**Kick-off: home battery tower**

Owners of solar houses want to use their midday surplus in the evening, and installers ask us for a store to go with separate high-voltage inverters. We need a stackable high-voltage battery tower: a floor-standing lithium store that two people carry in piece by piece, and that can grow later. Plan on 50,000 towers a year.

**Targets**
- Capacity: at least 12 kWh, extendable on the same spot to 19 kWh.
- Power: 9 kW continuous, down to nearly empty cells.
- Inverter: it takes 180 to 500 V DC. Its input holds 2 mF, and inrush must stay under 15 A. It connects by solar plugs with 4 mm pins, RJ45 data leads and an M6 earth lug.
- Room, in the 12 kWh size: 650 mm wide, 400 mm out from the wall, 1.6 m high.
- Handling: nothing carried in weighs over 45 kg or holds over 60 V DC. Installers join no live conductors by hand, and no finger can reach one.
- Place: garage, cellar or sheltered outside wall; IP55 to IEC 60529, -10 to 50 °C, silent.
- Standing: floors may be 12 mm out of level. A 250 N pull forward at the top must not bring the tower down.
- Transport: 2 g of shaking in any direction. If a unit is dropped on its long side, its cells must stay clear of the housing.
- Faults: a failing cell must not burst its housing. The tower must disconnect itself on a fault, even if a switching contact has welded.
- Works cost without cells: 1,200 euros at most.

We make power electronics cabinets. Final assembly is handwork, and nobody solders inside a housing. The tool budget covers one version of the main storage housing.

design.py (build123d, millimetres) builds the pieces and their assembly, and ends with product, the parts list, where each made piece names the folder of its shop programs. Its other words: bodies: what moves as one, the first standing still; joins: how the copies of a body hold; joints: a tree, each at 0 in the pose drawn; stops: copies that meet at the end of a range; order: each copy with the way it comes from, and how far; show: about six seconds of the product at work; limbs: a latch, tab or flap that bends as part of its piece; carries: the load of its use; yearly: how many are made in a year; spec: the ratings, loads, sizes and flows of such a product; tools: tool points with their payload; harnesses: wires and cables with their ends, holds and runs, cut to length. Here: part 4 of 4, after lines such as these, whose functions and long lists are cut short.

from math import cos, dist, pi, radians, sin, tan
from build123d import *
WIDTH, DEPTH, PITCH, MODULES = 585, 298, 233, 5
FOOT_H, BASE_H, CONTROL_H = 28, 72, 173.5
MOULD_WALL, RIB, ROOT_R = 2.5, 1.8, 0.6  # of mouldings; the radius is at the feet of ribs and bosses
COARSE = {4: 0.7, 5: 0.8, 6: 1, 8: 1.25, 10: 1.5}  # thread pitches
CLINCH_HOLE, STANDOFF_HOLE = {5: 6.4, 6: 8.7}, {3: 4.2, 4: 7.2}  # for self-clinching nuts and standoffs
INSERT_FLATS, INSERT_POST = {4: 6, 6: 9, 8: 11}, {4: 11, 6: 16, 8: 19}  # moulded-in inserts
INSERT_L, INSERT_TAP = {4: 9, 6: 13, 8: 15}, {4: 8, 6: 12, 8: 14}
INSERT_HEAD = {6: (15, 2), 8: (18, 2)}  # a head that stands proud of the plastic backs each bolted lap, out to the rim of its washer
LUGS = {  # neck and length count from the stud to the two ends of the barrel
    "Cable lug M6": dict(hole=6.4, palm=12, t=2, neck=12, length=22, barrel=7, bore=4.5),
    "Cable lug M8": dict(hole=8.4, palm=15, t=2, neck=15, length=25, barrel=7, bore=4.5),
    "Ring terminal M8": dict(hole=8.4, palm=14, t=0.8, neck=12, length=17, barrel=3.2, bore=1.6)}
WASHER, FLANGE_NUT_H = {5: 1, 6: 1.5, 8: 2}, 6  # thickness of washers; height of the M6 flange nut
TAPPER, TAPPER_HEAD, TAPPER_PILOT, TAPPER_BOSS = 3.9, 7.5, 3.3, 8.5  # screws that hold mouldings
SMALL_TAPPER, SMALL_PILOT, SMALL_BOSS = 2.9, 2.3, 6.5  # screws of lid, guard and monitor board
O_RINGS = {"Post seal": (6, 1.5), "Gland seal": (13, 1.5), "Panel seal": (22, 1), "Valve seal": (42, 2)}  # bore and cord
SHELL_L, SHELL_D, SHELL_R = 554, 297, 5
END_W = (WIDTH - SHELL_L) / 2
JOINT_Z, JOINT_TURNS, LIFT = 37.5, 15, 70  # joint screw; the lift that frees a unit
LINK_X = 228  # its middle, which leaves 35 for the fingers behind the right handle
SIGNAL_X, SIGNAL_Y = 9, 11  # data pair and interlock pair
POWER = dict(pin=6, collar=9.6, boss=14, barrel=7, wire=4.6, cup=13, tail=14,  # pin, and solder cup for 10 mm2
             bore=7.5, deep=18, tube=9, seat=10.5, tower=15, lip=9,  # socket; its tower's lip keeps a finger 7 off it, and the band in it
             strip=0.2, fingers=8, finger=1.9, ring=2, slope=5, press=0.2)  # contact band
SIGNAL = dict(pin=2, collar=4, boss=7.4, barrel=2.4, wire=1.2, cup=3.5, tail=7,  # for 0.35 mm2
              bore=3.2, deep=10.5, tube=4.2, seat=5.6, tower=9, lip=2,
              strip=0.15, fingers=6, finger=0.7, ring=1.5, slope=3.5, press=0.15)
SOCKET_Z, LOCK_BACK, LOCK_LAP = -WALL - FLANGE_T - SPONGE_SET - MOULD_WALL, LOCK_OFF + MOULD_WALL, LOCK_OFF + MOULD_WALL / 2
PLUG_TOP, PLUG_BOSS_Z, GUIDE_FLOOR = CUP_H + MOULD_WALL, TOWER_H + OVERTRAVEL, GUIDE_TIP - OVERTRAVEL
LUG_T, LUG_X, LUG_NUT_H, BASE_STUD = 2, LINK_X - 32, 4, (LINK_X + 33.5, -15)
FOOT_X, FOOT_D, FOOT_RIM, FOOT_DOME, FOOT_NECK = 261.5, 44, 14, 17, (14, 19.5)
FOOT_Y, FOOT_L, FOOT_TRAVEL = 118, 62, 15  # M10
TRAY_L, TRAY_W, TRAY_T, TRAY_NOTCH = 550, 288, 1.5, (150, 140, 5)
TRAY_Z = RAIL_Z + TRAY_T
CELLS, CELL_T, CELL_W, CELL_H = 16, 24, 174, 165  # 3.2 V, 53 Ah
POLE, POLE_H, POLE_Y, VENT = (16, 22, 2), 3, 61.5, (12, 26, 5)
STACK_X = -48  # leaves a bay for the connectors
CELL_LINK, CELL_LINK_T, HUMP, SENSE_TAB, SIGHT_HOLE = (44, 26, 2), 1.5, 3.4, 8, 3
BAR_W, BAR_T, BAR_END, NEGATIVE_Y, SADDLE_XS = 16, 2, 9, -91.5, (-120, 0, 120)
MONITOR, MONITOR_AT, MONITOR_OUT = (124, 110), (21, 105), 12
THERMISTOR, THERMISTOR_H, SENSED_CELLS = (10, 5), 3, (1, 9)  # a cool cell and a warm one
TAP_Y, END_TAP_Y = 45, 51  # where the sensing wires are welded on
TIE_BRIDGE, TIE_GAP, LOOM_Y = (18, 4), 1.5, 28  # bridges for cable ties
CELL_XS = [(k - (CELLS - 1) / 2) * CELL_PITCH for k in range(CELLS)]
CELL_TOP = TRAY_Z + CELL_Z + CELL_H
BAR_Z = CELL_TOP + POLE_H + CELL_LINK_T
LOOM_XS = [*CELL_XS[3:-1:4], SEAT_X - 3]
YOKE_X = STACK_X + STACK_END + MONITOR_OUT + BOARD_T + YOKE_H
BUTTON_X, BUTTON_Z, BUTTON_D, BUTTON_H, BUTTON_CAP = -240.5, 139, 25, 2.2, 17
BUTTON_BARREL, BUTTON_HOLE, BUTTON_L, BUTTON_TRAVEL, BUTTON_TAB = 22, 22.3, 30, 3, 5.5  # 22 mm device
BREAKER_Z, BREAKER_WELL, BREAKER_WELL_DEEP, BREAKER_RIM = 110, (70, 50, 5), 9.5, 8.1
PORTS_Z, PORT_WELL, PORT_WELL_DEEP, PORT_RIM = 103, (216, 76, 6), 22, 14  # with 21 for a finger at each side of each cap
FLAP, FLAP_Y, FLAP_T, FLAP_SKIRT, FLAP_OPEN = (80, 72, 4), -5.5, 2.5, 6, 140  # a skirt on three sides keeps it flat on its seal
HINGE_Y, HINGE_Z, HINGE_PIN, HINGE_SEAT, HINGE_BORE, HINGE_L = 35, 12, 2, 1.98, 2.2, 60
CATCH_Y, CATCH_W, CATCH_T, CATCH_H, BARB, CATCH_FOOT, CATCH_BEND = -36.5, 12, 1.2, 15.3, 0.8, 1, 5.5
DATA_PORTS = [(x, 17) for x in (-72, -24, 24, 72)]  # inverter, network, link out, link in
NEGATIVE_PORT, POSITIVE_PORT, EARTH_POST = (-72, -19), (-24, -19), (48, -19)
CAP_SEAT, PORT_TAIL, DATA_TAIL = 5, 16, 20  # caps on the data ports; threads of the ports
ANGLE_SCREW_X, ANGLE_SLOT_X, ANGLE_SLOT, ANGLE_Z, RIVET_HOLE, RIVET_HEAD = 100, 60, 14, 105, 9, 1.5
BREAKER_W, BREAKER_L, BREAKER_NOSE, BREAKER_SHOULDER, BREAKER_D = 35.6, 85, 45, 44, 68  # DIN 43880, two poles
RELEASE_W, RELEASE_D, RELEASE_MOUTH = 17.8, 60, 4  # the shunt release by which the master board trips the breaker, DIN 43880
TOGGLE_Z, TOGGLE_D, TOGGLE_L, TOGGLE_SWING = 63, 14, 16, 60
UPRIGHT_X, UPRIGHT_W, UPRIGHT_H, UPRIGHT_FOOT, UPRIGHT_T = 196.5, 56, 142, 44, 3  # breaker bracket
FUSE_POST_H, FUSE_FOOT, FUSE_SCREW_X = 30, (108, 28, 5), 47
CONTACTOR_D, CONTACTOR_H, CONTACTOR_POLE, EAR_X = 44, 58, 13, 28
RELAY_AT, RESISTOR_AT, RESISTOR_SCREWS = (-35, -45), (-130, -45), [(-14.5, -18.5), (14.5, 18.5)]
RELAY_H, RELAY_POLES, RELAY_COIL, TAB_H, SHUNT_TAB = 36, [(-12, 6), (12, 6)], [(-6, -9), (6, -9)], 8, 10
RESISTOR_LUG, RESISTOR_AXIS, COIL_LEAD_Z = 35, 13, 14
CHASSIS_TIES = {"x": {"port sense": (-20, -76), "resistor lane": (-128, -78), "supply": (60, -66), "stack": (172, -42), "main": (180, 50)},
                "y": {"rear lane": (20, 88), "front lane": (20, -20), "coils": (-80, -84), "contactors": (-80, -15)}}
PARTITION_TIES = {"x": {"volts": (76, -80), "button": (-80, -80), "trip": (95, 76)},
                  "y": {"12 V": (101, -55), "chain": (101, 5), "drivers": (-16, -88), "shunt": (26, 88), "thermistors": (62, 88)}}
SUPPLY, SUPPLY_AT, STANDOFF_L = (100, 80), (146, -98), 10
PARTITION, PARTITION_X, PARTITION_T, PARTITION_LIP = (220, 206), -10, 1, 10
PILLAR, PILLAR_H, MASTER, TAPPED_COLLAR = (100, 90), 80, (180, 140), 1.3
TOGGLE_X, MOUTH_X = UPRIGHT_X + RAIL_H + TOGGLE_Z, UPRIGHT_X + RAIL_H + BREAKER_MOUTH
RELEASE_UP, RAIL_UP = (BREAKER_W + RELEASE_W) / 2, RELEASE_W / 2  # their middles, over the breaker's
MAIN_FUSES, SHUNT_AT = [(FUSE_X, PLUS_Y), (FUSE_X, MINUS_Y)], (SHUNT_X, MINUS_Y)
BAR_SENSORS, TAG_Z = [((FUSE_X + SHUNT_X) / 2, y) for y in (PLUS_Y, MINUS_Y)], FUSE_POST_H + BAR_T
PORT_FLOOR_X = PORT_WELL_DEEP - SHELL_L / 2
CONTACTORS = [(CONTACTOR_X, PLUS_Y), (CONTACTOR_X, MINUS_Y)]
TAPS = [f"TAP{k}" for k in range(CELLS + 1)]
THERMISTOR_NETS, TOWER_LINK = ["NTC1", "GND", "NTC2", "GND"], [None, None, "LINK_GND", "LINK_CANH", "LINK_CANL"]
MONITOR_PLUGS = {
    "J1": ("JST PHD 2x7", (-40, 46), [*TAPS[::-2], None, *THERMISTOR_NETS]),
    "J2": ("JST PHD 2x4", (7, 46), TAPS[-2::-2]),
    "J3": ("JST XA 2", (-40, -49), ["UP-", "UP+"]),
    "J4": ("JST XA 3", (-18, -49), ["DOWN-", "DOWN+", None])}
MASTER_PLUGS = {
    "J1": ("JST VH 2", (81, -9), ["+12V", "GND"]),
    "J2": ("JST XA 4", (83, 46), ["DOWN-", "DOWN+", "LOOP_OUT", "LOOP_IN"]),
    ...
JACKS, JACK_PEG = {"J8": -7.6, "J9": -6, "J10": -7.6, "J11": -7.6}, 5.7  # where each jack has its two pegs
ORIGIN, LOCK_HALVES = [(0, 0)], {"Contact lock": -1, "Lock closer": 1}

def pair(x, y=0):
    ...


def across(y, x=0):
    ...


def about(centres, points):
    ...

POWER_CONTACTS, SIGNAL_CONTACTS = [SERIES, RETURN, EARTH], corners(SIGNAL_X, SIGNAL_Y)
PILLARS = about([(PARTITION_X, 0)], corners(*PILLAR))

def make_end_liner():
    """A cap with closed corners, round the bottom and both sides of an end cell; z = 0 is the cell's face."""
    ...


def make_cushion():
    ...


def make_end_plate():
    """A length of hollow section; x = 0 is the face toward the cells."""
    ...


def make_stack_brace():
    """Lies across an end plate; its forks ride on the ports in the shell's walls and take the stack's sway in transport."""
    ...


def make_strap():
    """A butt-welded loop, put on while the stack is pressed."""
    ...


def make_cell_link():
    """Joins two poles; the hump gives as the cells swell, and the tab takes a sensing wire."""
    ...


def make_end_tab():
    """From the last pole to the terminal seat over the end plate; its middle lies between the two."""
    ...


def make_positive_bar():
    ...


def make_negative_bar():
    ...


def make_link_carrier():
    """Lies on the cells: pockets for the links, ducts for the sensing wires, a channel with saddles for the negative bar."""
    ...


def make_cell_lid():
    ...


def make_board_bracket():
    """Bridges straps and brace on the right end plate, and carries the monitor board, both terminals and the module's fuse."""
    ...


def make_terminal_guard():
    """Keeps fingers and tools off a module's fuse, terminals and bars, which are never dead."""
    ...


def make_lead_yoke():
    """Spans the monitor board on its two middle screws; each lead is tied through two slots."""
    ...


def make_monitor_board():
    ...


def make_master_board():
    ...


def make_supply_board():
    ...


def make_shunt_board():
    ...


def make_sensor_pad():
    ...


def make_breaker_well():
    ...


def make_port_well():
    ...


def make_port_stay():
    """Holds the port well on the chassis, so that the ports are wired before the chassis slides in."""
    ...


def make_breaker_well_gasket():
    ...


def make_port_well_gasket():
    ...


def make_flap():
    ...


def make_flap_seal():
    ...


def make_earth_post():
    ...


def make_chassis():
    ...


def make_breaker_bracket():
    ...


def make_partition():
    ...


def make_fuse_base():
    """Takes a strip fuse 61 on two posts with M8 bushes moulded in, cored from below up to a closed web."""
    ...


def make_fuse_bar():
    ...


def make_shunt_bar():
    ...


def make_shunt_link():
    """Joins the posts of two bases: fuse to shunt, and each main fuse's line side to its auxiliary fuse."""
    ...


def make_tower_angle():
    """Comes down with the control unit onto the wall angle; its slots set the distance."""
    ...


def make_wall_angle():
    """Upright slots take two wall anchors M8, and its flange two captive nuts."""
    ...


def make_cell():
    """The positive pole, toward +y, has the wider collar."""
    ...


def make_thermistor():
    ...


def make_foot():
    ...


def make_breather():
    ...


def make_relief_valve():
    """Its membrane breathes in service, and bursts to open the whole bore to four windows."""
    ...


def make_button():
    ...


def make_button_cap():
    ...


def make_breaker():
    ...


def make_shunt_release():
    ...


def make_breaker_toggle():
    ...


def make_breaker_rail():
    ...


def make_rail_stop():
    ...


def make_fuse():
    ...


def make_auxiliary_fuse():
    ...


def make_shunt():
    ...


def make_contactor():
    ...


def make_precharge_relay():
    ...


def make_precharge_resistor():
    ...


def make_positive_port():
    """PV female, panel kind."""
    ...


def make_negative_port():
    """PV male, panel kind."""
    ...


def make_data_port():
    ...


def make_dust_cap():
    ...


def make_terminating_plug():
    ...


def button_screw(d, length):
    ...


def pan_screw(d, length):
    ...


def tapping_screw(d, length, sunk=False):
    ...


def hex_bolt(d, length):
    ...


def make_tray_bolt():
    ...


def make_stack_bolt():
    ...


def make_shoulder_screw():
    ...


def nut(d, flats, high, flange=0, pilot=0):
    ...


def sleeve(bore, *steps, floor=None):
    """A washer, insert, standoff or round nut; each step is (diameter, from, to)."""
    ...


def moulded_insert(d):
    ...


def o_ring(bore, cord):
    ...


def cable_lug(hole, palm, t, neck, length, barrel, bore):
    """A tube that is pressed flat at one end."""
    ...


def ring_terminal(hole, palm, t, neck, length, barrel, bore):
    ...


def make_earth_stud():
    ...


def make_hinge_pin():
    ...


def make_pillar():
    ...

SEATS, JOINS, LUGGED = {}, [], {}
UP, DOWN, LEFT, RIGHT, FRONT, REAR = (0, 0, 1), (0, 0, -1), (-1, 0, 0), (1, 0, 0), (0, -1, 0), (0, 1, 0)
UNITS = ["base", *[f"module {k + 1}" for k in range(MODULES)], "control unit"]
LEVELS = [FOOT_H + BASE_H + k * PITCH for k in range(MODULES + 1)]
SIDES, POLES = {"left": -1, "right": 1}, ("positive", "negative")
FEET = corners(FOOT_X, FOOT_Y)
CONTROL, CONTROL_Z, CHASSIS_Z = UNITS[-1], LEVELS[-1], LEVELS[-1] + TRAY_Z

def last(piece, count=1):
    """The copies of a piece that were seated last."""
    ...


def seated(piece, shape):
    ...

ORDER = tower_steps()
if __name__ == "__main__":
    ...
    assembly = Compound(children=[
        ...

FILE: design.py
        *seated("End liner", make_end_liner()),  # End liner
        *seated("Cushion", make_cushion()),  # Cushion
        *seated("End plate", make_end_plate()),  # End plate
        *seated("Stack brace", make_stack_brace()),  # Stack brace
        *seated("Strap", make_strap()),  # Strap
        *seated("Cell link", make_cell_link()),  # Cell link
        *seated("End tab", make_end_tab()),  # End tab
        *seated("Positive bar", make_positive_bar()),  # Positive bar
        *seated("Negative bar", make_negative_bar()),  # Negative bar
        *seated("Link carrier", make_link_carrier()),  # Link carrier
        *seated("Cell lid", make_cell_lid()),  # Cell lid
        *seated("Board bracket", make_board_bracket()),  # Board bracket
        *seated("Terminal guard", make_terminal_guard()),  # Terminal guard
        *seated("Lead yoke", make_lead_yoke()),  # Lead yoke
        *seated("Monitor board", make_monitor_board()),  # Monitor board
        *seated("Master board", make_master_board()),  # Master board
        *seated("Supply board", make_supply_board()),  # Supply board
        *seated("Shunt board", make_shunt_board()),  # Shunt board
        *seated("Sensor pad", make_sensor_pad()),  # Sensor pad
        *seated("Breaker well", make_breaker_well()),  # Breaker well
        *seated("Port well", make_port_well()),  # Port well
        *seated("Port stay", make_port_stay()),  # Port stay
        *seated("Breaker well gasket", make_breaker_well_gasket()),  # Breaker well gasket
        *seated("Port well gasket", make_port_well_gasket()),  # Port well gasket
        *seated("Flap", make_flap()),  # Flap
        *seated("Flap seal", make_flap_seal()),  # Flap seal
        *seated("Earth post", make_earth_post()),  # Earth post
        *seated("Chassis", make_chassis()),  # Chassis
        *seated("Breaker bracket", make_breaker_bracket()),  # Breaker bracket
        *seated("Partition", make_partition()),  # Partition
        *seated("Fuse base", make_fuse_base()),  # Fuse base
        *seated("Fuse bar", make_fuse_bar()),  # Fuse bar
        *seated("Shunt bar", make_shunt_bar()),  # Shunt bar
        *seated("Shunt link", make_shunt_link()),  # Shunt link
        *seated("Tower angle", make_tower_angle()),  # Tower angle
        *seated("Wall angle", make_wall_angle()),  # Wall angle
        *seated("Cell", make_cell()),  # Cell
        *seated("Thermistor", make_thermistor()),  # Thermistor
        *seated("Foot", make_foot()),  # Foot
        *seated("Breather", make_breather()),  # Breather
        *seated("Relief valve", make_relief_valve()),  # Relief valve
        *seated("Button", make_button()),  # Button
        *seated("Button cap", make_button_cap()),  # Button cap
        *seated("Breaker", make_breaker()),  # Breaker
        *seated("Breaker toggle", make_breaker_toggle()),  # Breaker toggle
        *seated("Shunt release", make_shunt_release()),  # Shunt release
        *seated("Breaker rail", make_breaker_rail()),  # Breaker rail
        *seated("Rail stop", make_rail_stop()),  # Rail stop
        *seated("Fuse", make_fuse()),  # Fuse
        *seated("Module fuse", make_fuse()),  # Module fuse
        *seated("Auxiliary fuse", make_auxiliary_fuse()),  # Auxiliary fuse
        *seated("Shunt", make_shunt()),  # Shunt
        *seated("Contactor", make_contactor()),  # Contactor
        *seated("Precharge relay", make_precharge_relay()),  # Precharge relay
        *seated("Precharge resistor", make_precharge_resistor()),  # Precharge resistor
        *seated("Positive port", make_positive_port()),  # Positive port
        *seated("Negative port", make_negative_port()),  # Negative port
        *seated("Data port", make_data_port()),  # Data port
        *seated("Dust cap", make_dust_cap()),  # Dust cap
        *seated("Terminating plug", make_terminating_plug()),  # Terminating plug
        *seated("Stack bolt", make_stack_bolt()),  # Stack bolt
        *seated("Tray bolt", make_tray_bolt()),  # Tray bolt
        *seated("Shoulder screw", make_shoulder_screw()),  # Shoulder screw
        *seated("Earth stud", make_earth_stud()),  # Earth stud
        *seated("Hinge pin", make_hinge_pin()),  # Hinge pin
        *seated("Pillar", make_pillar()),  # Pillar
        *seated("Joint screw", button_screw(5, 8)),  # Joint screw
        *seated("Cover screw", button_screw(4, 6)),  # Cover screw
        *seated("Plate screw", button_screw(5, 16)),  # Plate screw
        *seated("Handle screw", button_screw(5, 20)),  # Handle screw
        *seated("Tray screw", button_screw(5, 8)),  # Tray screw
        *seated("Brace screw", button_screw(5, 12)),  # Brace screw
        *seated("Hatch screw", button_screw(5, 8)),  # Hatch screw
        *seated("Angle screw", button_screw(6, 20)),  # Angle screw
        *seated("Slot screw", button_screw(6, 12)),  # Slot screw
        *seated("Lock nut", nut(10, 16, 8.4)),  # Lock nut
        *seated("Tab bolt", hex_bolt(6, 16)),  # Tab bolt
        *seated("Terminal bolt", hex_bolt(6, 12)),  # Terminal bolt
        *seated("Fuse bolt", hex_bolt(8, 16)),  # Fuse bolt
        *seated("Chassis screw", pan_screw(4, 8)),  # Chassis screw
        *seated("Board screw", pan_screw(3, 6)),  # Board screw
        *seated("Tapping screw", tapping_screw(TAPPER, 13)),  # Tapping screw
        *seated("Small tapping screw", tapping_screw(SMALL_TAPPER, 9.5)),  # Small tapping screw
        *seated("Connector screw", tapping_screw(TAPPER, 13, sunk=True)),  # Connector screw
        *seated("Insert M4", moulded_insert(4)),  # Insert M4
        *seated("Insert M6", moulded_insert(6)),  # Insert M6
        *seated("Insert M8", moulded_insert(8)),  # Insert M8
        *seated("Clinch nut M5", sleeve(5, (CLINCH_HOLE[5], -0.9, 0), (8.7, 0, 2))),  # Clinch nut M5
        *seated("Clinch nut M6", sleeve(6, (CLINCH_HOLE[6], -0.9, 0), (11, 0, 4))),  # Clinch nut M6
        *seated("Board standoff", sleeve(3, (STANDOFF_HOLE[3], 0, STANDOFF_L))),  # Board standoff
        *seated("Cover standoff", sleeve(4, (STANDOFF_HOLE[4], 0, STANDOFF_L), floor=3.5)),  # Cover standoff
        *seated("Rivet nut", sleeve(6, (RIVET_HOLE, -21.5, 0), (13, 0, RIVET_HEAD), floor=-19)),  # Rivet nut
        *seated("Button nut", nut(BUTTON_BARREL, 25, 3.5)),  # Button nut
        *seated("Panel nut M12", nut(12, 17, 5)),  # Panel nut M12
        *seated("Panel nut M20", nut(20, 26, 6)),  # Panel nut M20
        *seated("Panel nut M40", nut(40, 46, 6)),  # Panel nut M40
        *seated("Weld nut", nut(10, 17, 8, pilot=1.15)),  # Weld nut
        *seated("Weld nut M5", nut(5, 10, LUG_NUT_H, pilot=0.7)),  # Weld nut M5
        *seated("Flange nut M6", nut(6, 10, FLANGE_NUT_H, flange=14.2)),  # Flange nut M6
        *seated("Conical washer M6", sleeve(6.4, (14, 0, WASHER[6]))),  # Conical washer M6
        *seated("Conical washer M8", sleeve(8.4, (18, 0, WASHER[8]))),  # Conical washer M8
        *seated("Packing washer", sleeve(8.4, (18, 0, BAR_T))),  # Packing washer
        *seated("Cable lug M6", cable_lug(**LUGS["Cable lug M6"])),  # Cable lug M6
        *seated("Cable lug M8", cable_lug(**LUGS["Cable lug M8"])),  # Cable lug M8
        *seated("Ring terminal M8", ring_terminal(**LUGS["Ring terminal M8"])),  # Ring terminal M8
        *seated("Sealing washer", sleeve(5.7, (10, 0, WASHER[5]))),  # Sealing washer
        *seated("Post seal", o_ring(*O_RINGS["Post seal"])),  # Post seal
        *seated("Gland seal", o_ring(*O_RINGS["Gland seal"])),  # Gland seal
        *seated("Panel seal", o_ring(*O_RINGS["Panel seal"])),  # Panel seal
        *seated("Valve seal", o_ring(*O_RINGS["Valve seal"])),  # Valve seal
    ])


def made(material, finish, *names, **more):
    return {name: {"folder": name.lower().replace(" ", "_"), "material": material, "finish": finish, **more} for name in names}


def bought(name, material, finish, grams, *threads):
    return {"bought": name, "material": material, "finish": finish, "grams": grams, **({"threads": list(threads)} if threads else {})}


def thread(male, d, pitch, z0, z1, x=0):
    return {"male": male, "d": d, "pitch": pitch, "from": [x, 0, z0], "to": [x, 0, z1]}


def joint(name, kind, on, at, axis, travel, **more):
    return {"name": name, "type": kind, "on": on, "moves": name, "at": at, "axis": axis, "range": [0, travel], **more}


# Wiring
# Battery, 256 V (200 to 300), 50 A: base bridge > five modules in series, each with its 80 A fuse > breaker > 63 A fuse > contactor > positive port;
#   negative port > contactor > shunt > 63 A fuse > breaker > each module's return lead > base bridge.
# Auxiliary, 256 V: a 6 A fuse behind each pole of the breaker > supply board, 0.1 A > voltage input of the master board.
# Precharge, 6 A for under a second: positive 6 A fuse > relay > resistor > a third 6 A fuse > positive port, whose voltage is read behind that fuse.
# Control, 12 V 1.5 A: supply board > master board > two contactor coils of 0.25 A, the relay's coil and the button's lamp.
# Trip, 12 V 0.5 A for 20 ms: master board, behind a 1 A fuse > shunt release. The breaker then parts everything, supply board too, from the cells.
# Master board's inputs: shunt (through two fuses on its tabs), a thermistor beside each main fuse, button. Four patch leads join it to the data ports.
# Cells, 51.2 V a module: 17 taps and two thermistors > monitor board, which they also feed.
# Data: master board > plug pair > front signal contacts > each monitor board in turn. Interlock, 5 V: rear signal contacts, closed in the base.
# Earth: post > chassis > earth contacts > each tray > base.

POWER_WIRE, EARTH_WIRE, LOOP_WIRE = ("10 mm2 orange silicone 600 V", 50), ("10 mm2 green-yellow",), ("AWG22 white 600 V", 0.01)
LIVE_WIRE, THIN_WIRE = "AWG18 orange 600 V", "AWG24 {} 600 V"
PRECHARGE_AMPS = 0.5  # rms, at one start in ten seconds
DATA_PAIR, LOOP = {"-": "blue", "+": "yellow"}, ("LOOP_OUT", "LOOP_IN")
BOARDS_IN, PLUG_IN = last("Board screw") + last("Connector screw")
PARTING = (LINK_X, -66, 34)  # a plug pair just inside the right end parts the control chassis from the stack plug


def wire_end(on, by, at, out, row=None, **more):
    return {"on": on, "by": by, "at": at, "out": out, **({"row": row} if row else {}), **more}


def board_end(on, ref, **more):
    return {"board": on, "ref": ref, **more}


def hold(at, along, tie=None, **more):
    """A cable tie on a copy, or a loose breakout."""
    return {"at": at, "along": along, **({"tie": tie} if tie else {}), **more}


def run(*via, **more):
    return {"via": via, **more}


def tails(ends, *lengths, fork="fork"):
    return [run(fork, mm, end) for end, mm in zip(ends, lengths)]

def harness(name, after, z, places, runs, wires, **more):
    """Places are its ends and holds; their heights, and those of the runs' points, count from z."""
    def lift(stop):
        return (*stop[:2], stop[2] + z) if isinstance(stop, tuple) else stop
    places = {key: {**place, "at": lift(place["at"])} if "at" in place else place for key, place in places.items()}
    return {"name": name, "after": after, "ends": {key: place for key, place in places.items() if "along" not in place},
            "holds": {key: place for key, place in places.items() if "along" in place},
            "runs": [{**one, "via": [lift(stop) for stop in one["via"]]} for one in runs], "wires": wires, **more}


def lead(name, after, z, net, wire, a, b, *way, **holds):
    """One wire between two ends."""
    return harness(name, after, z, {"a": a, "b": b, **holds}, [run("a", *way, "b")], [[net, "a.1", "b.1", *wire]])


def contact_ends(power, signal, z, out):
    """The solder cups of one half of a stack connector: series, return, earth, the data pair, the interlock pair."""
    return [wire_end(on, "solder", (LINK_X + x, y, z + out[2] * size["tail"]), out)
            for copies, places, size in ((power, POWER_CONTACTS, POWER), (signal, SIGNAL_CONTACTS, SIGNAL)) for on, (x, y) in zip(copies, places)]


def copies_of(piece, k, each):
    return [f"{piece}-{each * k + n + 1}" for n in range(each)]


def pin_ends(k):
    return contact_ends(copies_of("Power pin", k, 2) + copies_of("Earth pin", k, 1), copies_of("Signal pin", k, 4), PLUG_TOP, UP)


def socket_ends(k, z):
    return contact_ends(copies_of("Power socket", k, 3), copies_of("Signal socket", k, 4), z + SOCKET_Z, DOWN)


def lug_end(name, z=CONTROL_Z):
    """Where the named lead leaves the barrel of its lug, in the unit that stands on z."""
    on, kind, copy, place = LUGGED[name]
    mouth = (Pos(0, 0, -z) * place * Pos(LUGS[kind]["length"], 0, LUGS[kind]["barrel"] / 2)).x_axis
    return wire_end(on, f"ring {kind[-2:]}", *[tuple(round(v, 3) for v in vector) for vector in (mouth.position, mouth.direction)], drawn=copy)


def bolted_later(name, z):
    """The lug of a lead that comes with its connector, and goes on its terminal once that is in place."""
    end = lug_end(name, z)
    return {**end, "after": end["drawn"]}


def on_bench(ends, z):
    """The step that stands these contacts bare in the soldering jig, and the level of their unit."""
    return ends[0]["on"], z


def plug_earth_lead(k):
    name, pins = f"{UNITS[k + 1]} plug earth", pin_ends(k)
    return lead(name, *on_bench(pins, LEVELS[k]), "PE", EARTH_WIRE, pins[2], bolted_later(name, LEVELS[k]), 120, (LINK_X + 9, 42, 78), (LINK_X + 15, 66, 48))


def base_leads():
    z, sockets = LEVELS[0], socket_ends(0, 0)
    return [lead("base earth", "Base bridge-1", z, "PE", EARTH_WIRE, sockets[2], bolted_later("base earth", z), 130, (LINK_X + 10, 36, -52), (LINK_X + 22, 46, -30)),
            lead("base interlock", "Base bridge-1", z, ">".join(LOOP), LOOP_WIRE, *sockets[5:], 44, (LINK_X, SIGNAL_Y, -36))]


def sensing_loom(k, name, ref, side):
    """The taps along one side of module k; each wire leaves the loom at the last tie before its tab."""
    height = CELL_TOP + 2 * MOULD_WALL + TIE_GAP
    ends, wires = {}, []
    for pin, net in enumerate(MONITOR_PLUGS[ref][2], 1):
        if net in TAPS:
            n = TAPS.index(net)
            on, y = (f"Cell link-{(CELLS - 1) * k + n}", TAP_Y) if n % CELLS else (f"End tab-{2 * k + 1 + n // CELLS}", END_TAP_Y)
            ends[net] = wire_end(on, "weld", (STACK_X + CELL_XS[min(n - n % 2, CELLS - 1)], side * y, BAR_Z + 0.7), (0, -side, 0))
            wires.append([net, f"plug.{pin}", f"{net}.1", "AWG24 " + {0: "black", CELLS: "red"}.get(n, "white"), 0.1])
        elif net in THERMISTOR_NETS[::2]:
            n = THERMISTOR_NETS[::2].index(net)
            at = (STACK_X + CELL_XS[SENSED_CELLS[n]], SENSE_TAB - POLE_Y + THERMISTOR[1] / 2, BAR_Z + THERMISTOR_H / 2)
            ends[net] = wire_end(f"Thermistor-{2 * k + n + 1}", "lead", at, REAR, RIGHT)
            wires += [[line, f"plug.{pin + m}", f"{net}.{m + 1}", "AWG26 black", 0.001] for m, line in enumerate((net, "GND"))]
    ties = {f"tie {n}": hold((STACK_X + x, side * LOOM_Y, height + 1.5 + n / 3), RIGHT, f"Link carrier-{k + 1}") for n, x in enumerate(LOOM_XS, 1)}
    spots, row = {key: place["at"] for key, place in (ends | ties).items()}, list(ties)
    branches = [(next(tie for tie in row if spots[tie][0] > spots[end][0]), end) for end in ends]
    runs = [run(a, round(dist(spots[a], spots[b]) + slack), b, **cover)
            for pairs, slack, cover in ((zip(row[1:], row), 1, {"cover": "tape"}), (branches, 3.5, {})) for a, b in pairs]
    return harness(f"{UNITS[k + 1]} {name} taps", f"Lead yoke-{k + 1}", LEVELS[k], {"plug": board_end(f"Monitor board-{k + 1}", ref), **ends, **ties},
                   [run("plug", 53, (188, side * 26, 186), row[-1], cover="tape"), *runs], wires)


def yoke_tie(k, y, d):
    return hold((YOKE_X + d / 2, y, MONITOR_AT[1]), UP, f"Lead yoke-{k + 1}")


def data_pair(name, when, plug, net, ends, fork, way, lengths, **holds):
    """A twisted pair from a monitor board, which parts at the fork for two contacts."""
    return harness(name, *when, {"plug": plug, "fork": fork, **dict(zip(DATA_PAIR.values(), ends)), **holds},
                   [run("plug", *way, "fork", cover="twisted"), *tails(DATA_PAIR.values(), *lengths)],
                   [[net + sign, f"plug.{n}", f"{colour}.1", THIN_WIRE.format(colour), 0.02] for n, (sign, colour) in enumerate(DATA_PAIR.items(), 1)])


def module_harnesses(k):
    unit, monitor, in_place = UNITS[k + 1], f"Monitor board-{k + 1}", {"after": f"Flange nut M6-{2 * k + 3}"}
    pins, sockets = pin_ends(k), socket_ends(k + 1, PITCH)
    positive, negative, earth = (bolted_later(f"{unit} {name}", LEVELS[k]) for name in (*POLES, "socket earth"))
    with_pins, with_sockets = on_bench(pins, LEVELS[k]), on_bench(sockets, LEVELS[k])
    far_ends = [{**end, "after": with_sockets[0]} for end in sockets]
    loop = {f"{half} {net}": end for half, ends in (("pin", pins), ("socket", far_ends)) for net, end in zip(LOOP, ends[5:])}
    return [
        sensing_loom(k, "front", "J1", -1), sensing_loom(k, "rear", "J2", 1),
        data_pair(f"{unit} data up", with_sockets, board_end(monitor, "J3", **in_place), "UP", sockets[3:5], hold((LINK_X, -SIGNAL_Y, 184), UP),
                  (65, (218, -13, 70), "tie", 85), (32, 32), tie=yoke_tie(k, -SIGNAL_Y, 4.4) | in_place),
        data_pair(f"{unit} data down", with_pins, board_end(monitor, "J4", **in_place), "DOWN", pins[3:5], hold((214, -7, 68), RIGHT), (24,), (25, 36)),
        harness(f"{unit} interlock", *with_pins, {**loop, "tie": yoke_tie(k, SIGNAL_Y, 4.4) | in_place},
                [run(f"pin {net}", 65, "tie", 115, f"socket {net}") for net in LOOP],
                [[net, f"pin {net}.1", f"socket {net}.1", *LOOP_WIRE] for net in LOOP]),
        lead(f"{unit} negative", *with_pins, f"SERIES{k}", POWER_WIRE, negative, pins[0], 72),
        lead(f"{unit} positive", *with_sockets, f"SERIES{k + 1}", POWER_WIRE, positive, sockets[0], 140, (212, -46, 117)),
        lead(f"{unit} return", *with_pins, "RETURN", POWER_WIRE, pins[1], far_ends[1], 55, "tie", 110, tie=yoke_tie(k, 0, 6.5) | in_place),
        lead(f"{unit} socket earth", *with_sockets, "PE", EARTH_WIRE, sockets[2], earth, 115, "tie", 105, tie=yoke_tie(k, 5 * SIGNAL_Y, 6.5) | in_place),
        plug_earth_lead(k)]


def relay_ends(tabs, by):
    return [wire_end("Precharge relay-1", by, (*at, TRAY_Z + RELAY_H + TAB_H), UP, REAR) for at in about([RELAY_AT], tabs)]


def resistor_end(side, out):
    x, y = RESISTOR_AT
    return wire_end("Precharge resistor-1", "solder", tuple(Vector(x + side * (RESISTOR_LUG - 3), y, TRAY_Z + RESISTOR_AXIS) + Vector(out) * 1.5), out)


def sheet_ties(d, *names):
    """Ties round a bundle d across, on the named bridges of chassis and partition."""
    sheets = (("Chassis-1", CHASSIS_TIES, 0, TRAY_Z + TRAY_T), ("Partition-1", PARTITION_TIES, PARTITION_X, TRAY_Z + PILLAR_H + 2 * PARTITION_T))
    return {name: hold((x0 + x, y, z + TIE_GAP + d / 2), RIGHT if along == "x" else REAR, sheet)
            for sheet, rows, x0, z in sheets for along, ties in rows.items() for name, (x, y) in ties.items() if name in names}


def power_leads():
    pins, ported = pin_ends(MODULES), ("@port well", CONTROL_Z)
    relay, precharge = relay_ends(RELAY_POLES, "spade 6.3"), (LIVE_WIRE, PRECHARGE_AMPS)
    leads = [plug_earth_lead(MODULES),
             lead("earth post", "Supply board-1", CONTROL_Z, "PE", EARTH_WIRE, lug_end("chassis earth"), lug_end("post earth"), 55),
             lead("fuse to relay", *ported, "HV+", precharge, lug_end("fuse to relay"), relay[1], 85, (-5, -39, 84)),
             lead("relay to resistor", *ported, "PRECHARGE", precharge, relay[0], resistor_end(1, UP), 95, (-65, -41, 86)),
             lead("fuse to resistor", *ported, "PORT+", precharge, lug_end("fuse to resistor"), resistor_end(-1, UP), 80, (-170, -60, 54)),
             lead("port to fuse", *ported, "positive out", (POWER_WIRE[0], PRECHARGE_AMPS), lug_end("port to fuse"), lug_end("fuse from port"), 90)]
    lanes = (("positive", f"SERIES{MODULES}", POSITIVE_PORT, (145, (240, -50, 72), (240, -84, 98)), (145, (224, 78, 84), "main", 87), sheet_ties(6.5, "main")),
             ("negative", "RETURN", NEGATIVE_PORT, (155, (218, -30, 73), (212, -72, 82)), (140, (UPRIGHT_X, 80, 93)), {}))
    for n, (pole, net, port, way_in, way_out, ties) in enumerate(lanes):
        height = BREAKER_Z + (0.5 - n) * BREAKER_W / 2
        line, load = (wire_end("Breaker-1", "ferrule", (MOUTH_X, side * BREAKER_L / 2, height), (0, side, 0)) for side in (-1, 1))
        outlet = wire_end(f"{pole.title()} port-1", "lead", (PORT_FLOOR_X + PORT_TAIL, -port[0], PORTS_Z + port[1]), RIGHT)
        leads += [lead(f"{pole} to breaker", *on_bench(pins, CONTROL_Z), net, POWER_WIRE, pins[n], {**line, "after": PLUG_IN}, *way_in),
                  lead(f"{pole} to fuse", "Rail stop-2", CONTROL_Z, f"{pole} switched", POWER_WIRE, load, lug_end(f"{pole} to fuse"), *way_out, **ties),
                  lead(f"{pole} to port", *ported, f"{pole} out", POWER_WIRE, lug_end(f"{pole} to port"), outlet, 84)]
    return leads


def supply_harness():
    places = {"plug": board_end("Supply board-1", "J1"), "plus": lug_end("supply plus"), "minus": lug_end("supply minus"),
              **sheet_ties(2.8, "supply", "front lane", "rear lane")}
    return harness("supply inlet", "Pillar-1", CONTROL_Z, places,
                   [run("plug", 90, (100, -68, 64), "supply", 70, "front lane", 110, (24, 62, 25), "rear lane", 51, "minus"),
                    run("plug", 95, (90, -70, 72), "plus")],
                   [["HV+", "plug.1", "plus.1", LIVE_WIRE, 0.1], ["HV-", "plug.2", "minus.1", LIVE_WIRE, 0.1]])


def master_harness(name, ref, places, runs, far, wire, amps):
    """A wire from each used pin of one of the master board's sockets to its far end."""
    used = [(pin, net) for pin, net in enumerate(MASTER_PLUGS[ref][2], 1) if net]
    return harness(name, BOARDS_IN, CONTROL_Z, {"plug": board_end("Master board-1", ref), **places}, runs,
                   [[net, f"plug.{pin}", end, wire.format("red" if pin % 2 else "black"), amps] for (pin, net), end in zip(used, far)])


def control_harnesses():
    def numbered(name, ends):
        return {f"{name}{n}": end for n, end in enumerate(ends, 1)}

    def cores(ends, each=1):
        return [f"{end}.{n + 1}" for end in ends for n in range(each)]

    def parting(mate, out):
        return {"body": CONTROL, "by": "Micro-Fit 2x2", "at": PARTING, "out": out, "row": REAR, "mates": f"{mate}.parting", "after": PLUG_IN}

    pins, relay = numbered("pin", pin_ends(MODULES)[3:]), numbered("relay", relay_ends(RELAY_COIL, "spade 4.8"))
    coils = numbered("coil", [wire_end(f"Contactor-{n}", "lead", (x + CONTACTOR_D / 2, y, TRAY_Z + COIL_LEAD_Z), RIGHT, REAR)
                              for n, (x, y) in enumerate(CONTACTORS, 1)])
    sensors = numbered("sensor", [wire_end(on, "lead", (x, y + THERMISTOR[1] / 2, TRAY_Z + TAG_Z + THERMISTOR_H / 2), REAR, RIGHT)
                                  for on, (x, y) in zip(copies_of("Thermistor", MODULES, 2), BAR_SENSORS)])
    release = numbered("coil", [wire_end("Shunt release-1", "ferrule", (MOUTH_X, *at), REAR) for at in about([(BREAKER_L / 2, BREAKER_Z + RELEASE_UP)], across(RELEASE_MOUTH))])
    button = numbered("tab", [wire_end("Button-1", "spade 2.8", (x, BUTTON_L + TAB_H - SHELL_D / 2, z), REAR, UP, after="@chassis")
                              for x, z in about([(BUTTON_X, BUTTON_Z)], across(BUTTON_TAB) + pair(BUTTON_TAB))])
    return [
        master_harness("12 V", "J1", {"supply": board_end("Supply board-1", "J3"), **sheet_ties(4, "12 V")},
                       [run("plug", 80, (82, -22, 138), "12 V", 135, (130, -70, 100), "supply", cover="sleeve")], cores(["supply"], 2), "AWG20 {}", 1.5),
        master_harness("stack signals", "J2", {"parting": parting("plug signals", LEFT), **sheet_ties(5.3, "chain", "stack")},
                       [run("plug", 72, (84, 32, 134), "chain", 150, (112, -22, 102), (140, -38, 50), "stack", 65, "parting", cover="twisted")],
                       cores(["parting"], 4), THIN_WIRE, 0.02),
        harness("plug signals", *on_bench(pin_ends(MODULES), CONTROL_Z), {"parting": parting("stack signals", RIGHT), **pins, "fork": hold((LINK_X + 20, -16, 64), REAR)},
                [run("parting", 85, (256, -56, 46), "fork", cover="twisted"), *tails(pins, 39, 24, 49, 40)],
                [[net, near, far, THIN_WIRE.format(colour), 0.02]
                 for net, near, far, colour in zip(MASTER_PLUGS["J2"][2], cores(["parting"], 4), cores(pins), 2 * ("red", "black"))]),
        master_harness("bar thermistors", "J3", {**sensors, **sheet_ties(2.4, "thermistors"), "fork": hold((26, 92, 72), REAR)},
                       [run("plug", 50, (52, 70, 128), "thermistors", 70, (44, 112, 88), "fork", cover="sleeve"), *tails(sensors, 85, 36)],
                       cores(sensors, 2), "AWG26 {} PTFE 600 V", 0.001),
        master_harness("coils", "J4", {**coils, **relay, **sheet_ties(4.4, "drivers", "coils", "contactors"), "fork": hold((-36, -116, 72), UP)},
                       [run("plug", 54, (-26, -70, 130), "drivers", 54, (-29, -110, 98), "fork", 85, "coils", 70, "contactors", cover="sleeve"),
                        *tails(coils, 40, 92, fork="contactors"), *tails(relay, 75, 75)],
                       cores(coils, 2) + cores(relay), "AWG22 {}", 0.25),
        master_harness("button", "J5", {**button, **sheet_ties(3.4, "button"), "fork": hold((-208, -90, BUTTON_Z - 4), RIGHT)},
                       [run("plug", 68, (-58, -70, 132), "button", 130, "fork", cover="sleeve"), *tails(button, 40, 40, 45, 35)],
                       cores(button), "AWG24 {}", 0.02),
        master_harness("shunt sense", "J6", {"fuses": board_end("Shunt board-1", "J1"), **sheet_ties(4.4, "shunt")},
                       [run("plug", 54, (16, 70, 130), "shunt", 110, (-2, 114, 92), (-26, 84, 82), "fuses", cover="twisted")],
                       cores(["fuses"], 2), THIN_WIRE, 0.001),
        master_harness("trip", "J12", {**release, **sheet_ties(3.2, "trip"), "fork": hold((205, 70, BREAKER_Z + RELEASE_UP), RIGHT)},
                       [run("plug", 110, (60, 44, 144), (84, 62, 128), "trip", 130, "fork", cover="sleeve"), *tails(release, 36, 36)], cores(release), "AWG22 {} 600 V", 0.5),
        master_harness("voltage sense", "J7", {"supply": board_end("Supply board-1", "J2"), "resistor": resistor_end(-1, FRONT),
                                               **sheet_ties(6.6, "volts"), **sheet_ties(2.8, "port sense", "resistor lane"), "fork": hold((106, -80, 104), RIGHT),
                                               "riser": hold((PILLARS[1][0], PILLARS[1][1] + 5, 55), UP, "Pillar-2")},
                       [run("plug", 84, (42, -72, 150), "volts"), run("volts", 40, "fork", cover="sleeve"), run("fork", 70, (124, -74, 90), "supply"),
                        run("fork", 70, (116, -84, 90), "riser", 128, (60, -80, 28), "port sense", 115, "resistor lane", 53, "resistor")],
                       ["resistor.1", *cores(["supply"], 2)], LIVE_WIRE, 0.001)]


def patch_leads():
    return [harness(f"patch lead {n}", BOARDS_IN, CONTROL_Z,
                    {"a": board_end("Master board-1", ref), "b": wire_end(f"Data port-{n}", "RJ45", (PORT_FLOOR_X + DATA_TAIL, -x, PORTS_Z + z), RIGHT, REAR)},
                    [run("a", 100, "b")], [], cables=[{"kind": "slim Cat6 patch cable", "d": 3.8, "from": "a", "to": "b"}])
            for n, (ref, (x, z)) in enumerate(zip(JACKS, DATA_PORTS), 1)]


WHITE, SLATE, CHARCOAL = "#f4f5f6 paint", "#636b74 paint", "#45494d paint"
BREAKER = "DC circuit breaker 2-pole C63 500 V 10 kA"
BUTTON = "panel push button 22 mm, momentary, flush, 5 A, lit 12 V"
UNSCREWED = 360 * JOINT_TURNS
JOINT_SCREWS = {unit: [f"{unit} {name} screw" for name in SIDES] for unit in UNITS[1:]}
WELL_X, WELL_Z = SHELL_L / 2, CONTROL_Z + BREAKER_Z
BODIES = {unit: [] for unit in UNITS}
for piece, seats in SEATS.items():
    for number, (body, _) in enumerate(seats, 1):
        BODIES.setdefault(body, []).append(f"{piece}-{number}")

product = {
    "name": "Stackable high-voltage battery tower, 13.8 kWh",
    "yearly": 50000,
    "pieces": {
        **made("aluminium 6063-T6", WHITE, "Module shell"),
        **made("aluminium 6063-T6", SLATE, "Control shell"),
        **made("aluminium 6061-T6", "aluminium", "End plate"),
        **made("aluminium 1350", "aluminium", "Cell link"),
        **made("aluminium 1350", "nickel", "End tab"),
        **made("galvanised steel DX51D", WHITE, "Module cover", "Vent cover"),
        **made("galvanised steel DX51D", SLATE, "Port cover", "Breaker cover", "Tower angle", "Wall angle"),
        **made("galvanised steel DX51D", CHARCOAL, "Plinth", "Plinth cap", "Base lug", "Hatch cover"),
        **made("galvanised steel DX51D", CHARCOAL, "Plinth end"),
        **made("galvanised steel DX51D", "zinc steel", "Vent plate", "Service plate", "Port plate", "Breaker plate",
               "Cell tray", "Stack brace", "Chassis", "Partition", "Breaker bracket", "Port stay"),
        **made("stainless steel 304", "stainless steel", "Strap"),
        **made("copper ETP", "tin", "Positive bar", "Negative bar", "Fuse bar", "Shunt bar", "Shunt link", "Base bridge"),
        **made("copper CuCr1Zr", "silver", "Power pin", "Earth pin"),
        **made("copper ETP", "silver", "Power socket"),
        **made("brass C260", "gold", "Signal pin", "Signal socket"),
        **made("beryllium copper", "silver", "Power band", flexible=True),
        **made("beryllium copper", "gold", "Signal band", flexible=True),
        **made("brass C260", "nickel", "Earth post"),
        **made("aluminium A380", "aluminium", "Handle"),
        **made("PBT-GF30 V0", "black plastic", "Socket shroud", "Socket body", "Plug housing", *LOCK_HALVES, "Bridge cap", "Fuse base"),
        **made("PC-ABS V0", "light grey plastic", "Link carrier", "Board bracket", "Lead yoke"),
        **made("PC-ABS V0", "orange plastic", "Terminal guard"),
        **made("PC-ABS V0", "dark grey plastic", "Breaker well", "Port well"),
        **made("PC V0", "clear", "Flap", "Cell lid", "Floor sheet", "Side sheet", "End liner", "Sensor pad"),
        **made("rubber PU", "grey rubber", "Heat pad"),  # a filled grade that conducts heat
        **made("foam", "black rubber", "Cushion", "Module gasket", "Control gasket", "Connector seal", "Collar seal", "Flange gasket", "Float seal",
               "Breaker well gasket", "Port well gasket", "Flap seal"),  # seals of closed-cell silicone sponge, cushions of firm polyurethane
        **made("FR4", "green plastic", "Monitor board", "Master board", "Supply board", "Shunt board"),
        "Cell": bought("prismatic LFP cell 3.2 V 53 Ah, 174 x 24 x 165", "aluminium", "blue plastic", 1400),
        "Thermistor": bought("NTC thermistor 10 k, insulated for 2.5 kV", "epoxy", "black plastic", 1),
        "Breather": bought("membrane breather M12 x 1.5, IP67", "PA6", "black plastic", 3, thread(True, 12, 1.5, 0, -10)),
        "Relief valve": bought("battery burst vent M40 x 1.5, breathing membrane, opens at 10 kPa, IP67", "PA6-GF30 V0", "black plastic", 18,
                               thread(True, 40, 1.5, 0, -10)),
        "Foot": bought("levelling foot, fixed steel base M10 x 42, base 44, 300 kg", "steel", "chrome", 120, thread(True, 10, 1.5, FOOT_NECK[1], FOOT_L)),
        "Button": bought(BUTTON, "stainless steel 304", "stainless steel", 28.8, thread(True, 22, 1, 0, -16)),
        "Button cap": bought(BUTTON, "stainless steel 304", "stainless steel", 4.8),
        "Button nut": bought("panel nut M22 x 1", "brass", "nickel", 5, thread(False, 22, 1, 0, 3.5)),
        "Breaker": bought(BREAKER, "PA6-GF30 V0", "light grey plastic", 240),
        "Breaker toggle": bought(BREAKER, "PA6-GF30 V0", "black plastic", 8),
        "Shunt release": bought("shunt trip release for the breaker, coil 12 to 48 V DC, 23 ohm, with clearing contact", "PA6-GF30 V0", "light grey plastic", 90),
        "Breaker rail": bought("DIN rail 35 x 7.5, slotted, 75 long", "steel", "zinc steel", 25),
        "Rail stop": bought("screw end clamp for DIN rail 35, 8 wide", "PA6", "grey plastic", 10),
        "Fuse": bought("bolted battery fuse 63 A 500 V DC 20 kA, M8 at 61", "ceramic, copper tags", "white plastic", 45),
        "Module fuse": bought("bolted battery fuse 80 A 500 V DC 20 kA, M8 at 61", "ceramic, copper tags", "white plastic", 45),
        "Auxiliary fuse": bought("bolted battery fuse 6 A 500 V DC 20 kA, M8 at 61", "ceramic, copper tags", "white plastic", 30),
        "Shunt": bought("current shunt 100 A 50 mV, M8 at 61", "copper", "copper", 23),
        "Contactor": bought("sealed DC contactor 100 A 750 V, coil 12 V 3 W", "PBT-GF30 V0", "black plastic", 190,
                            *[thread(False, 6, 1, CONTACTOR_H, CONTACTOR_H - 12, x) for x, _ in pair(CONTACTOR_POLE)]),
        "Precharge relay": bought("precharge relay 20 A 600 V DC, coil 12 V 2 W", "PBT-GF30 V0", "black plastic", 70),
        "Precharge resistor": bought("aluminium-housed precharge resistor 50 ohm, pulses of 500 J", "aluminium", "gold", 85),
        "Positive port": bought("PV panel socket, female, 1000 V 65 A, 10 mm2", "PA6 V0", "black plastic", 12, thread(True, 12, 1.5, 0, -PORT_TAIL)),
        "Negative port": bought("PV panel plug, male, 1000 V 65 A, 10 mm2", "PA6 V0", "black plastic", 12, thread(True, 12, 1.5, 0, -PORT_TAIL)),
        "Data port": bought("RJ45 panel coupler M20, IP67", "PA6 V0", "black plastic", 16, thread(True, 20, 1.5, 0, -20), thread(True, 22, 1.5, 4, 14)),
        "Dust cap": bought("screw cap for RJ45 panel coupler", "PA6", "black plastic", 4, thread(False, 22, 1.5, 0, 9)),
        "Terminating plug": bought("RJ45 terminating plug 120 ohm, IP67", "PA6", "blue plastic", 12, thread(False, 22, 1.5, 0, 9)),
        "Panel nut M12": bought("gland lock nut M12 x 1.5", "PA6", "black plastic", 1, thread(False, 12, 1.5, 0, 5)),
        "Panel nut M20": bought("gland lock nut M20 x 1.5", "PA6", "black plastic", 2, thread(False, 20, 1.5, 0, 6)),
        "Panel nut M40": bought("gland lock nut M40 x 1.5", "brass", "nickel", 26, thread(False, 40, 1.5, 0, 6)),
        "Weld nut": bought("hexagon weld nut M10, DIN 929", "mild steel S235", CHARCOAL, 11, thread(False, 10, 1.5, 0, 8)),
        "Weld nut M5": bought("hexagon weld nut M5, DIN 929", "mild steel S235", CHARCOAL, 1.8, thread(False, 5, 0.8, 0, LUG_NUT_H)),
        "Rivet nut": bought("closed-end blind rivet nut M6 x 23, sealed head", "steel", "zinc steel", 7, thread(False, 6, 1, -10, -16.5)),
        "Flange nut M6": bought("serrated flange nut M6, class 8, zinc plated, DIN 6923", "steel", "zinc steel", 3.8, thread(False, 6, 1, 0, FLANGE_NUT_H)),
        "Cover standoff": bought("self-clinching standoff M4 x 10, blind, steel", "steel", "zinc steel", 2.5, thread(False, 4, 0.7, STANDOFF_L, 3.5)),
        "Pillar": bought("male-female hexagon standoff M4 x 80 + 8, 7 across flats, brass", "brass", "nickel", 28,
                         thread(True, 4, 0.7, 0, -8), thread(False, 4, 0.7, PILLAR_H, PILLAR_H - 10)),
        "Hinge pin": bought("hinge pin 2 x 60, knurled at one end", "stainless steel 304", "stainless steel", 1.5),
        "Shoulder screw": bought("shoulder screw 5 x 3, M4, 12.9", "alloy steel 12.9", "blackened steel", 2.9, thread(True, 4, 0.7, 0, -6)),
        "Connector screw": bought("countersunk tapping screw 3.9 x 13, ISO 7050", "stainless steel 304", "stainless steel", 1.1,
                                  thread(True, TAPPER, -1.4, -2, -13)),
        "Conical washer M6": bought("conical spring washer M6, DIN 6796, 6.4 x 14 x 1.5", "spring steel", "zinc steel", 1.4),
        "Conical washer M8": bought("conical spring washer M8, DIN 6796, 8.4 x 18 x 2", "spring steel", "zinc steel", 3.1),
        "Packing washer": bought("plain copper washer 8.4 x 18 x 2", "copper, tinned", "tin", 3.5),
        "Sealing washer": bought("bonded sealing washer M5, 5.7 x 10 x 1", "steel", "zinc steel", 0.4),
        "Cable lug M6": bought("tubular cable lug 10 mm2, M6", "copper, tinned", "tin", 5),
        "Cable lug M8": bought("tubular cable lug 10 mm2, M8", "copper, tinned", "tin", 6.5),
        "Ring terminal M8": bought("crimp ring terminal 1 mm2, M8, uninsulated", "copper, tinned", "tin", 1.1),
        "Tray bolt": bought("serrated hex flange bolt M5 x 10, class 8.8, zinc plated, DIN 6921", "steel, class 8.8", "zinc steel", 4.2, thread(True, 5, 0.8, -1.5, -10)),
        **{f"Insert M{d}": bought(f"moulded-in threaded bush M{d} x {length}, hexagon {INSERT_FLATS[d]}, waisted, closed end"
                                  + (f", head {INSERT_HEAD[d][0]}" if d in INSERT_HEAD else ""), "brass", "brass", grams, thread(False, d, COARSE[d], 0, -INSERT_TAP[d]))
           for (d, length), grams in zip(INSERT_L.items(), (1.3, 6.1, 9))},
        # Plate, handle, tray, brace, chassis and shoulder screws and the stack bolts have a locking patch on their threads
        **{name: {"bought": size, "finish": "stainless steel"} for name, size in {
            "Joint screw": "ISO7380 M5x8", "Cover screw": "ISO7380 M4x6", "Plate screw": "ISO7380 M5x16", "Handle screw": "ISO7380 M5x20",
            "Tray screw": "ISO7380 M5x8", "Brace screw": "ISO7380 M5x12", "Hatch screw": "ISO7380 M5x8", "Angle screw": "ISO7380 M6x20",
            "Slot screw": "ISO7380 M6x12", "Lock nut": "ISO4032 M10"}.items()},
        **{name: {"bought": size} for name, size in {
            "Stack bolt": "ISO4762 M6x20", "Tab bolt": "ISO4017 M6x16", "Terminal bolt": "ISO4017 M6x12", "Fuse bolt": "ISO4017 M8x16",
            "Chassis screw": "ISO7045 M4x8", "Board screw": "ISO7045 M3x6", "Tapping screw": "TAPPING 3.9x13", "Small tapping screw": "TAPPING 2.9x9.5",
            "Clinch nut M5": "CLINCH M5", "Clinch nut M6": "CLINCH M6", "Board standoff": "STANDOFF M3x10", "Earth stud": "STUD M6x12"}.items()},
        **{name: {"bought": f"ORING {bore}x{cord}"} for name, (bore, cord) in O_RINGS.items()},
    },
    "bodies": BODIES,
    "joins": JOINS,
    "joints": [
        *[joint(screw, "screw", below, (side * WIDTH / 2, 0, z + JOINT_Z), (side, 0, 0), UNSCREWED, pitch=COARSE[5], comes_out=True)
          for below, unit, z in zip(UNITS, UNITS[1:], LEVELS) for screw, side in zip(JOINT_SCREWS[unit], SIDES.values())],
        *[joint(unit, "slide", below, (LINK_X, 0, z), UP, LIFT, comes_out=True, lifts_off=True, after=dict.fromkeys(JOINT_SCREWS[unit], UNSCREWED))
          for below, unit, z in zip(UNITS, UNITS[1:], LEVELS)],
        # The ranges are those of levelling: neither a foot nor its lock nut has a stop, and both can be screwed right off
        *[joint(f"foot {k}", "screw", "base", (x, y, FOOT_H), DOWN, 360 * FOOT_TRAVEL / COARSE[10], pitch=COARSE[10],
                after={f"lock nut {k}": 180}) for k, (x, y) in enumerate(FEET, 1)],
        *[joint(f"lock nut {k}", "screw", f"foot {k}", (x, y, FOOT_H), DOWN, 180, pitch=COARSE[10]) for k, (x, y) in enumerate(FEET, 1)],
        # The catch is pushed back only to open the flap; a finger shuts it over the barb's ramp
        joint("flap", "hinge", CONTROL, (WELL_X + HINGE_Z, 0, WELL_Z + HINGE_Y), FRONT, FLAP_OPEN, after={"catch": CATCH_BEND}, holds_by="hand"),
        joint("toggle", "hinge", CONTROL, (TOGGLE_X, 0, WELL_Z), UP, TOGGLE_SWING, holds_by=["Breaker-1", "Breaker toggle-1"]),
        joint("button", "slide", CONTROL, (BUTTON_X, -SHELL_D / 2, CONTROL_Z + BUTTON_Z), REAR, BUTTON_TRAVEL),
    ],

    "limbs": [{"name": "catch", "of": "Breaker well-1", "box": [[-CATCH_W, CATCH_Y - 2, CATCH_FOOT + 0.5], [CATCH_W, CATCH_Y + 3, END_W]],
               "at": [WELL_X + CATCH_FOOT, 0, WELL_Z + CATCH_Y + CATCH_T / 2], "axis": FRONT, "range": [0, CATCH_BEND]}],
    "stops": [
        *[{"joint": unit, "at": 0, "between": ["Control shell-1" if unit == CONTROL else f"Module shell-{k + 1}", f"Module shell-{k}" if k else "Plinth-1"]}
          for k, unit in enumerate(UNITS[1:])],
        {"joint": "flap", "at": FLAP_OPEN, "between": ["Flap-1", "Breaker cover-1"]},
    ],
    "carries": [{"on": [f"Module shell-{MODULES}"], "newtons": 1120}],  # three more modules: the tallest tower
    "harnesses": [*base_leads(), *[one for k in range(MODULES) for one in module_harnesses(k)],
                  *power_leads(), supply_harness(), *control_harnesses(), *patch_leads()],
    "order": ORDER,
    "show": [
        {"move": {screw: UNSCREWED for screws in JOINT_SCREWS.values() for screw in screws}, "seconds": 0.5},
        {"move": dict.fromkeys(UNITS[1:], LIFT), "seconds": 1.5},
        {"move": dict.fromkeys(UNITS[1:], 0), "seconds": 1.5},
        {"move": {screw: 0 for screws in JOINT_SCREWS.values() for screw in screws}, "seconds": 0.5},
        {"move": {"catch": CATCH_BEND}, "seconds": 0.2},
        {"move": {"flap": 110}, "seconds": 0.7},
        {"move": {"toggle": TOGGLE_SWING}, "seconds": 0.4},
        {"move": {"flap": 0}, "seconds": 0.6},
        {"move": {"catch": 0, "button": BUTTON_TRAVEL}, "seconds": 0.3},
        {"move": {"button": 0}, "seconds": 0.2},
    ],
    "spec": {
        "size": [WIDTH, 347, FOOT_H + 1411],  # the depth counts button and wall angles, the height the feet
        "grams": 205000,
        "volts": 256, "amps": 50, "ka": 10, "watts_lost": 210, "cooling": "natural air", "ip": 55,
        "mates": [["Control shell-1", "22 mm hole"], ["Button-1", "22 mm device"], ["Breaker rail-1", "DIN rail"], ["Breaker-1", "DIN foot"],
                  ["Positive port-1", "PV female"], ["Negative port-1", "PV male"], ["Fuse-1", "strip fuse 61"], ["Module fuse-1", "strip fuse 61"],
                  ["Fuse base-1", "strip holder 61", (*MAIN_FUSES[0], CHASSIS_Z + FUSE_POST_H), UP], ["Port well-1", "gland hole M20"],
                  ["Cable lug M6-1", "lug M6"], ["Cable lug M8-1", "lug M8"], ["Earth post-1", "stud M6"], ["Vent plate-1", "gland hole M40"]],
        "swap": {"pull": UP, "grip": f"Handle-{2 * MODULES}", "release": f"module {MODULES} right screw", "live": False, "tools": True},
    },
}
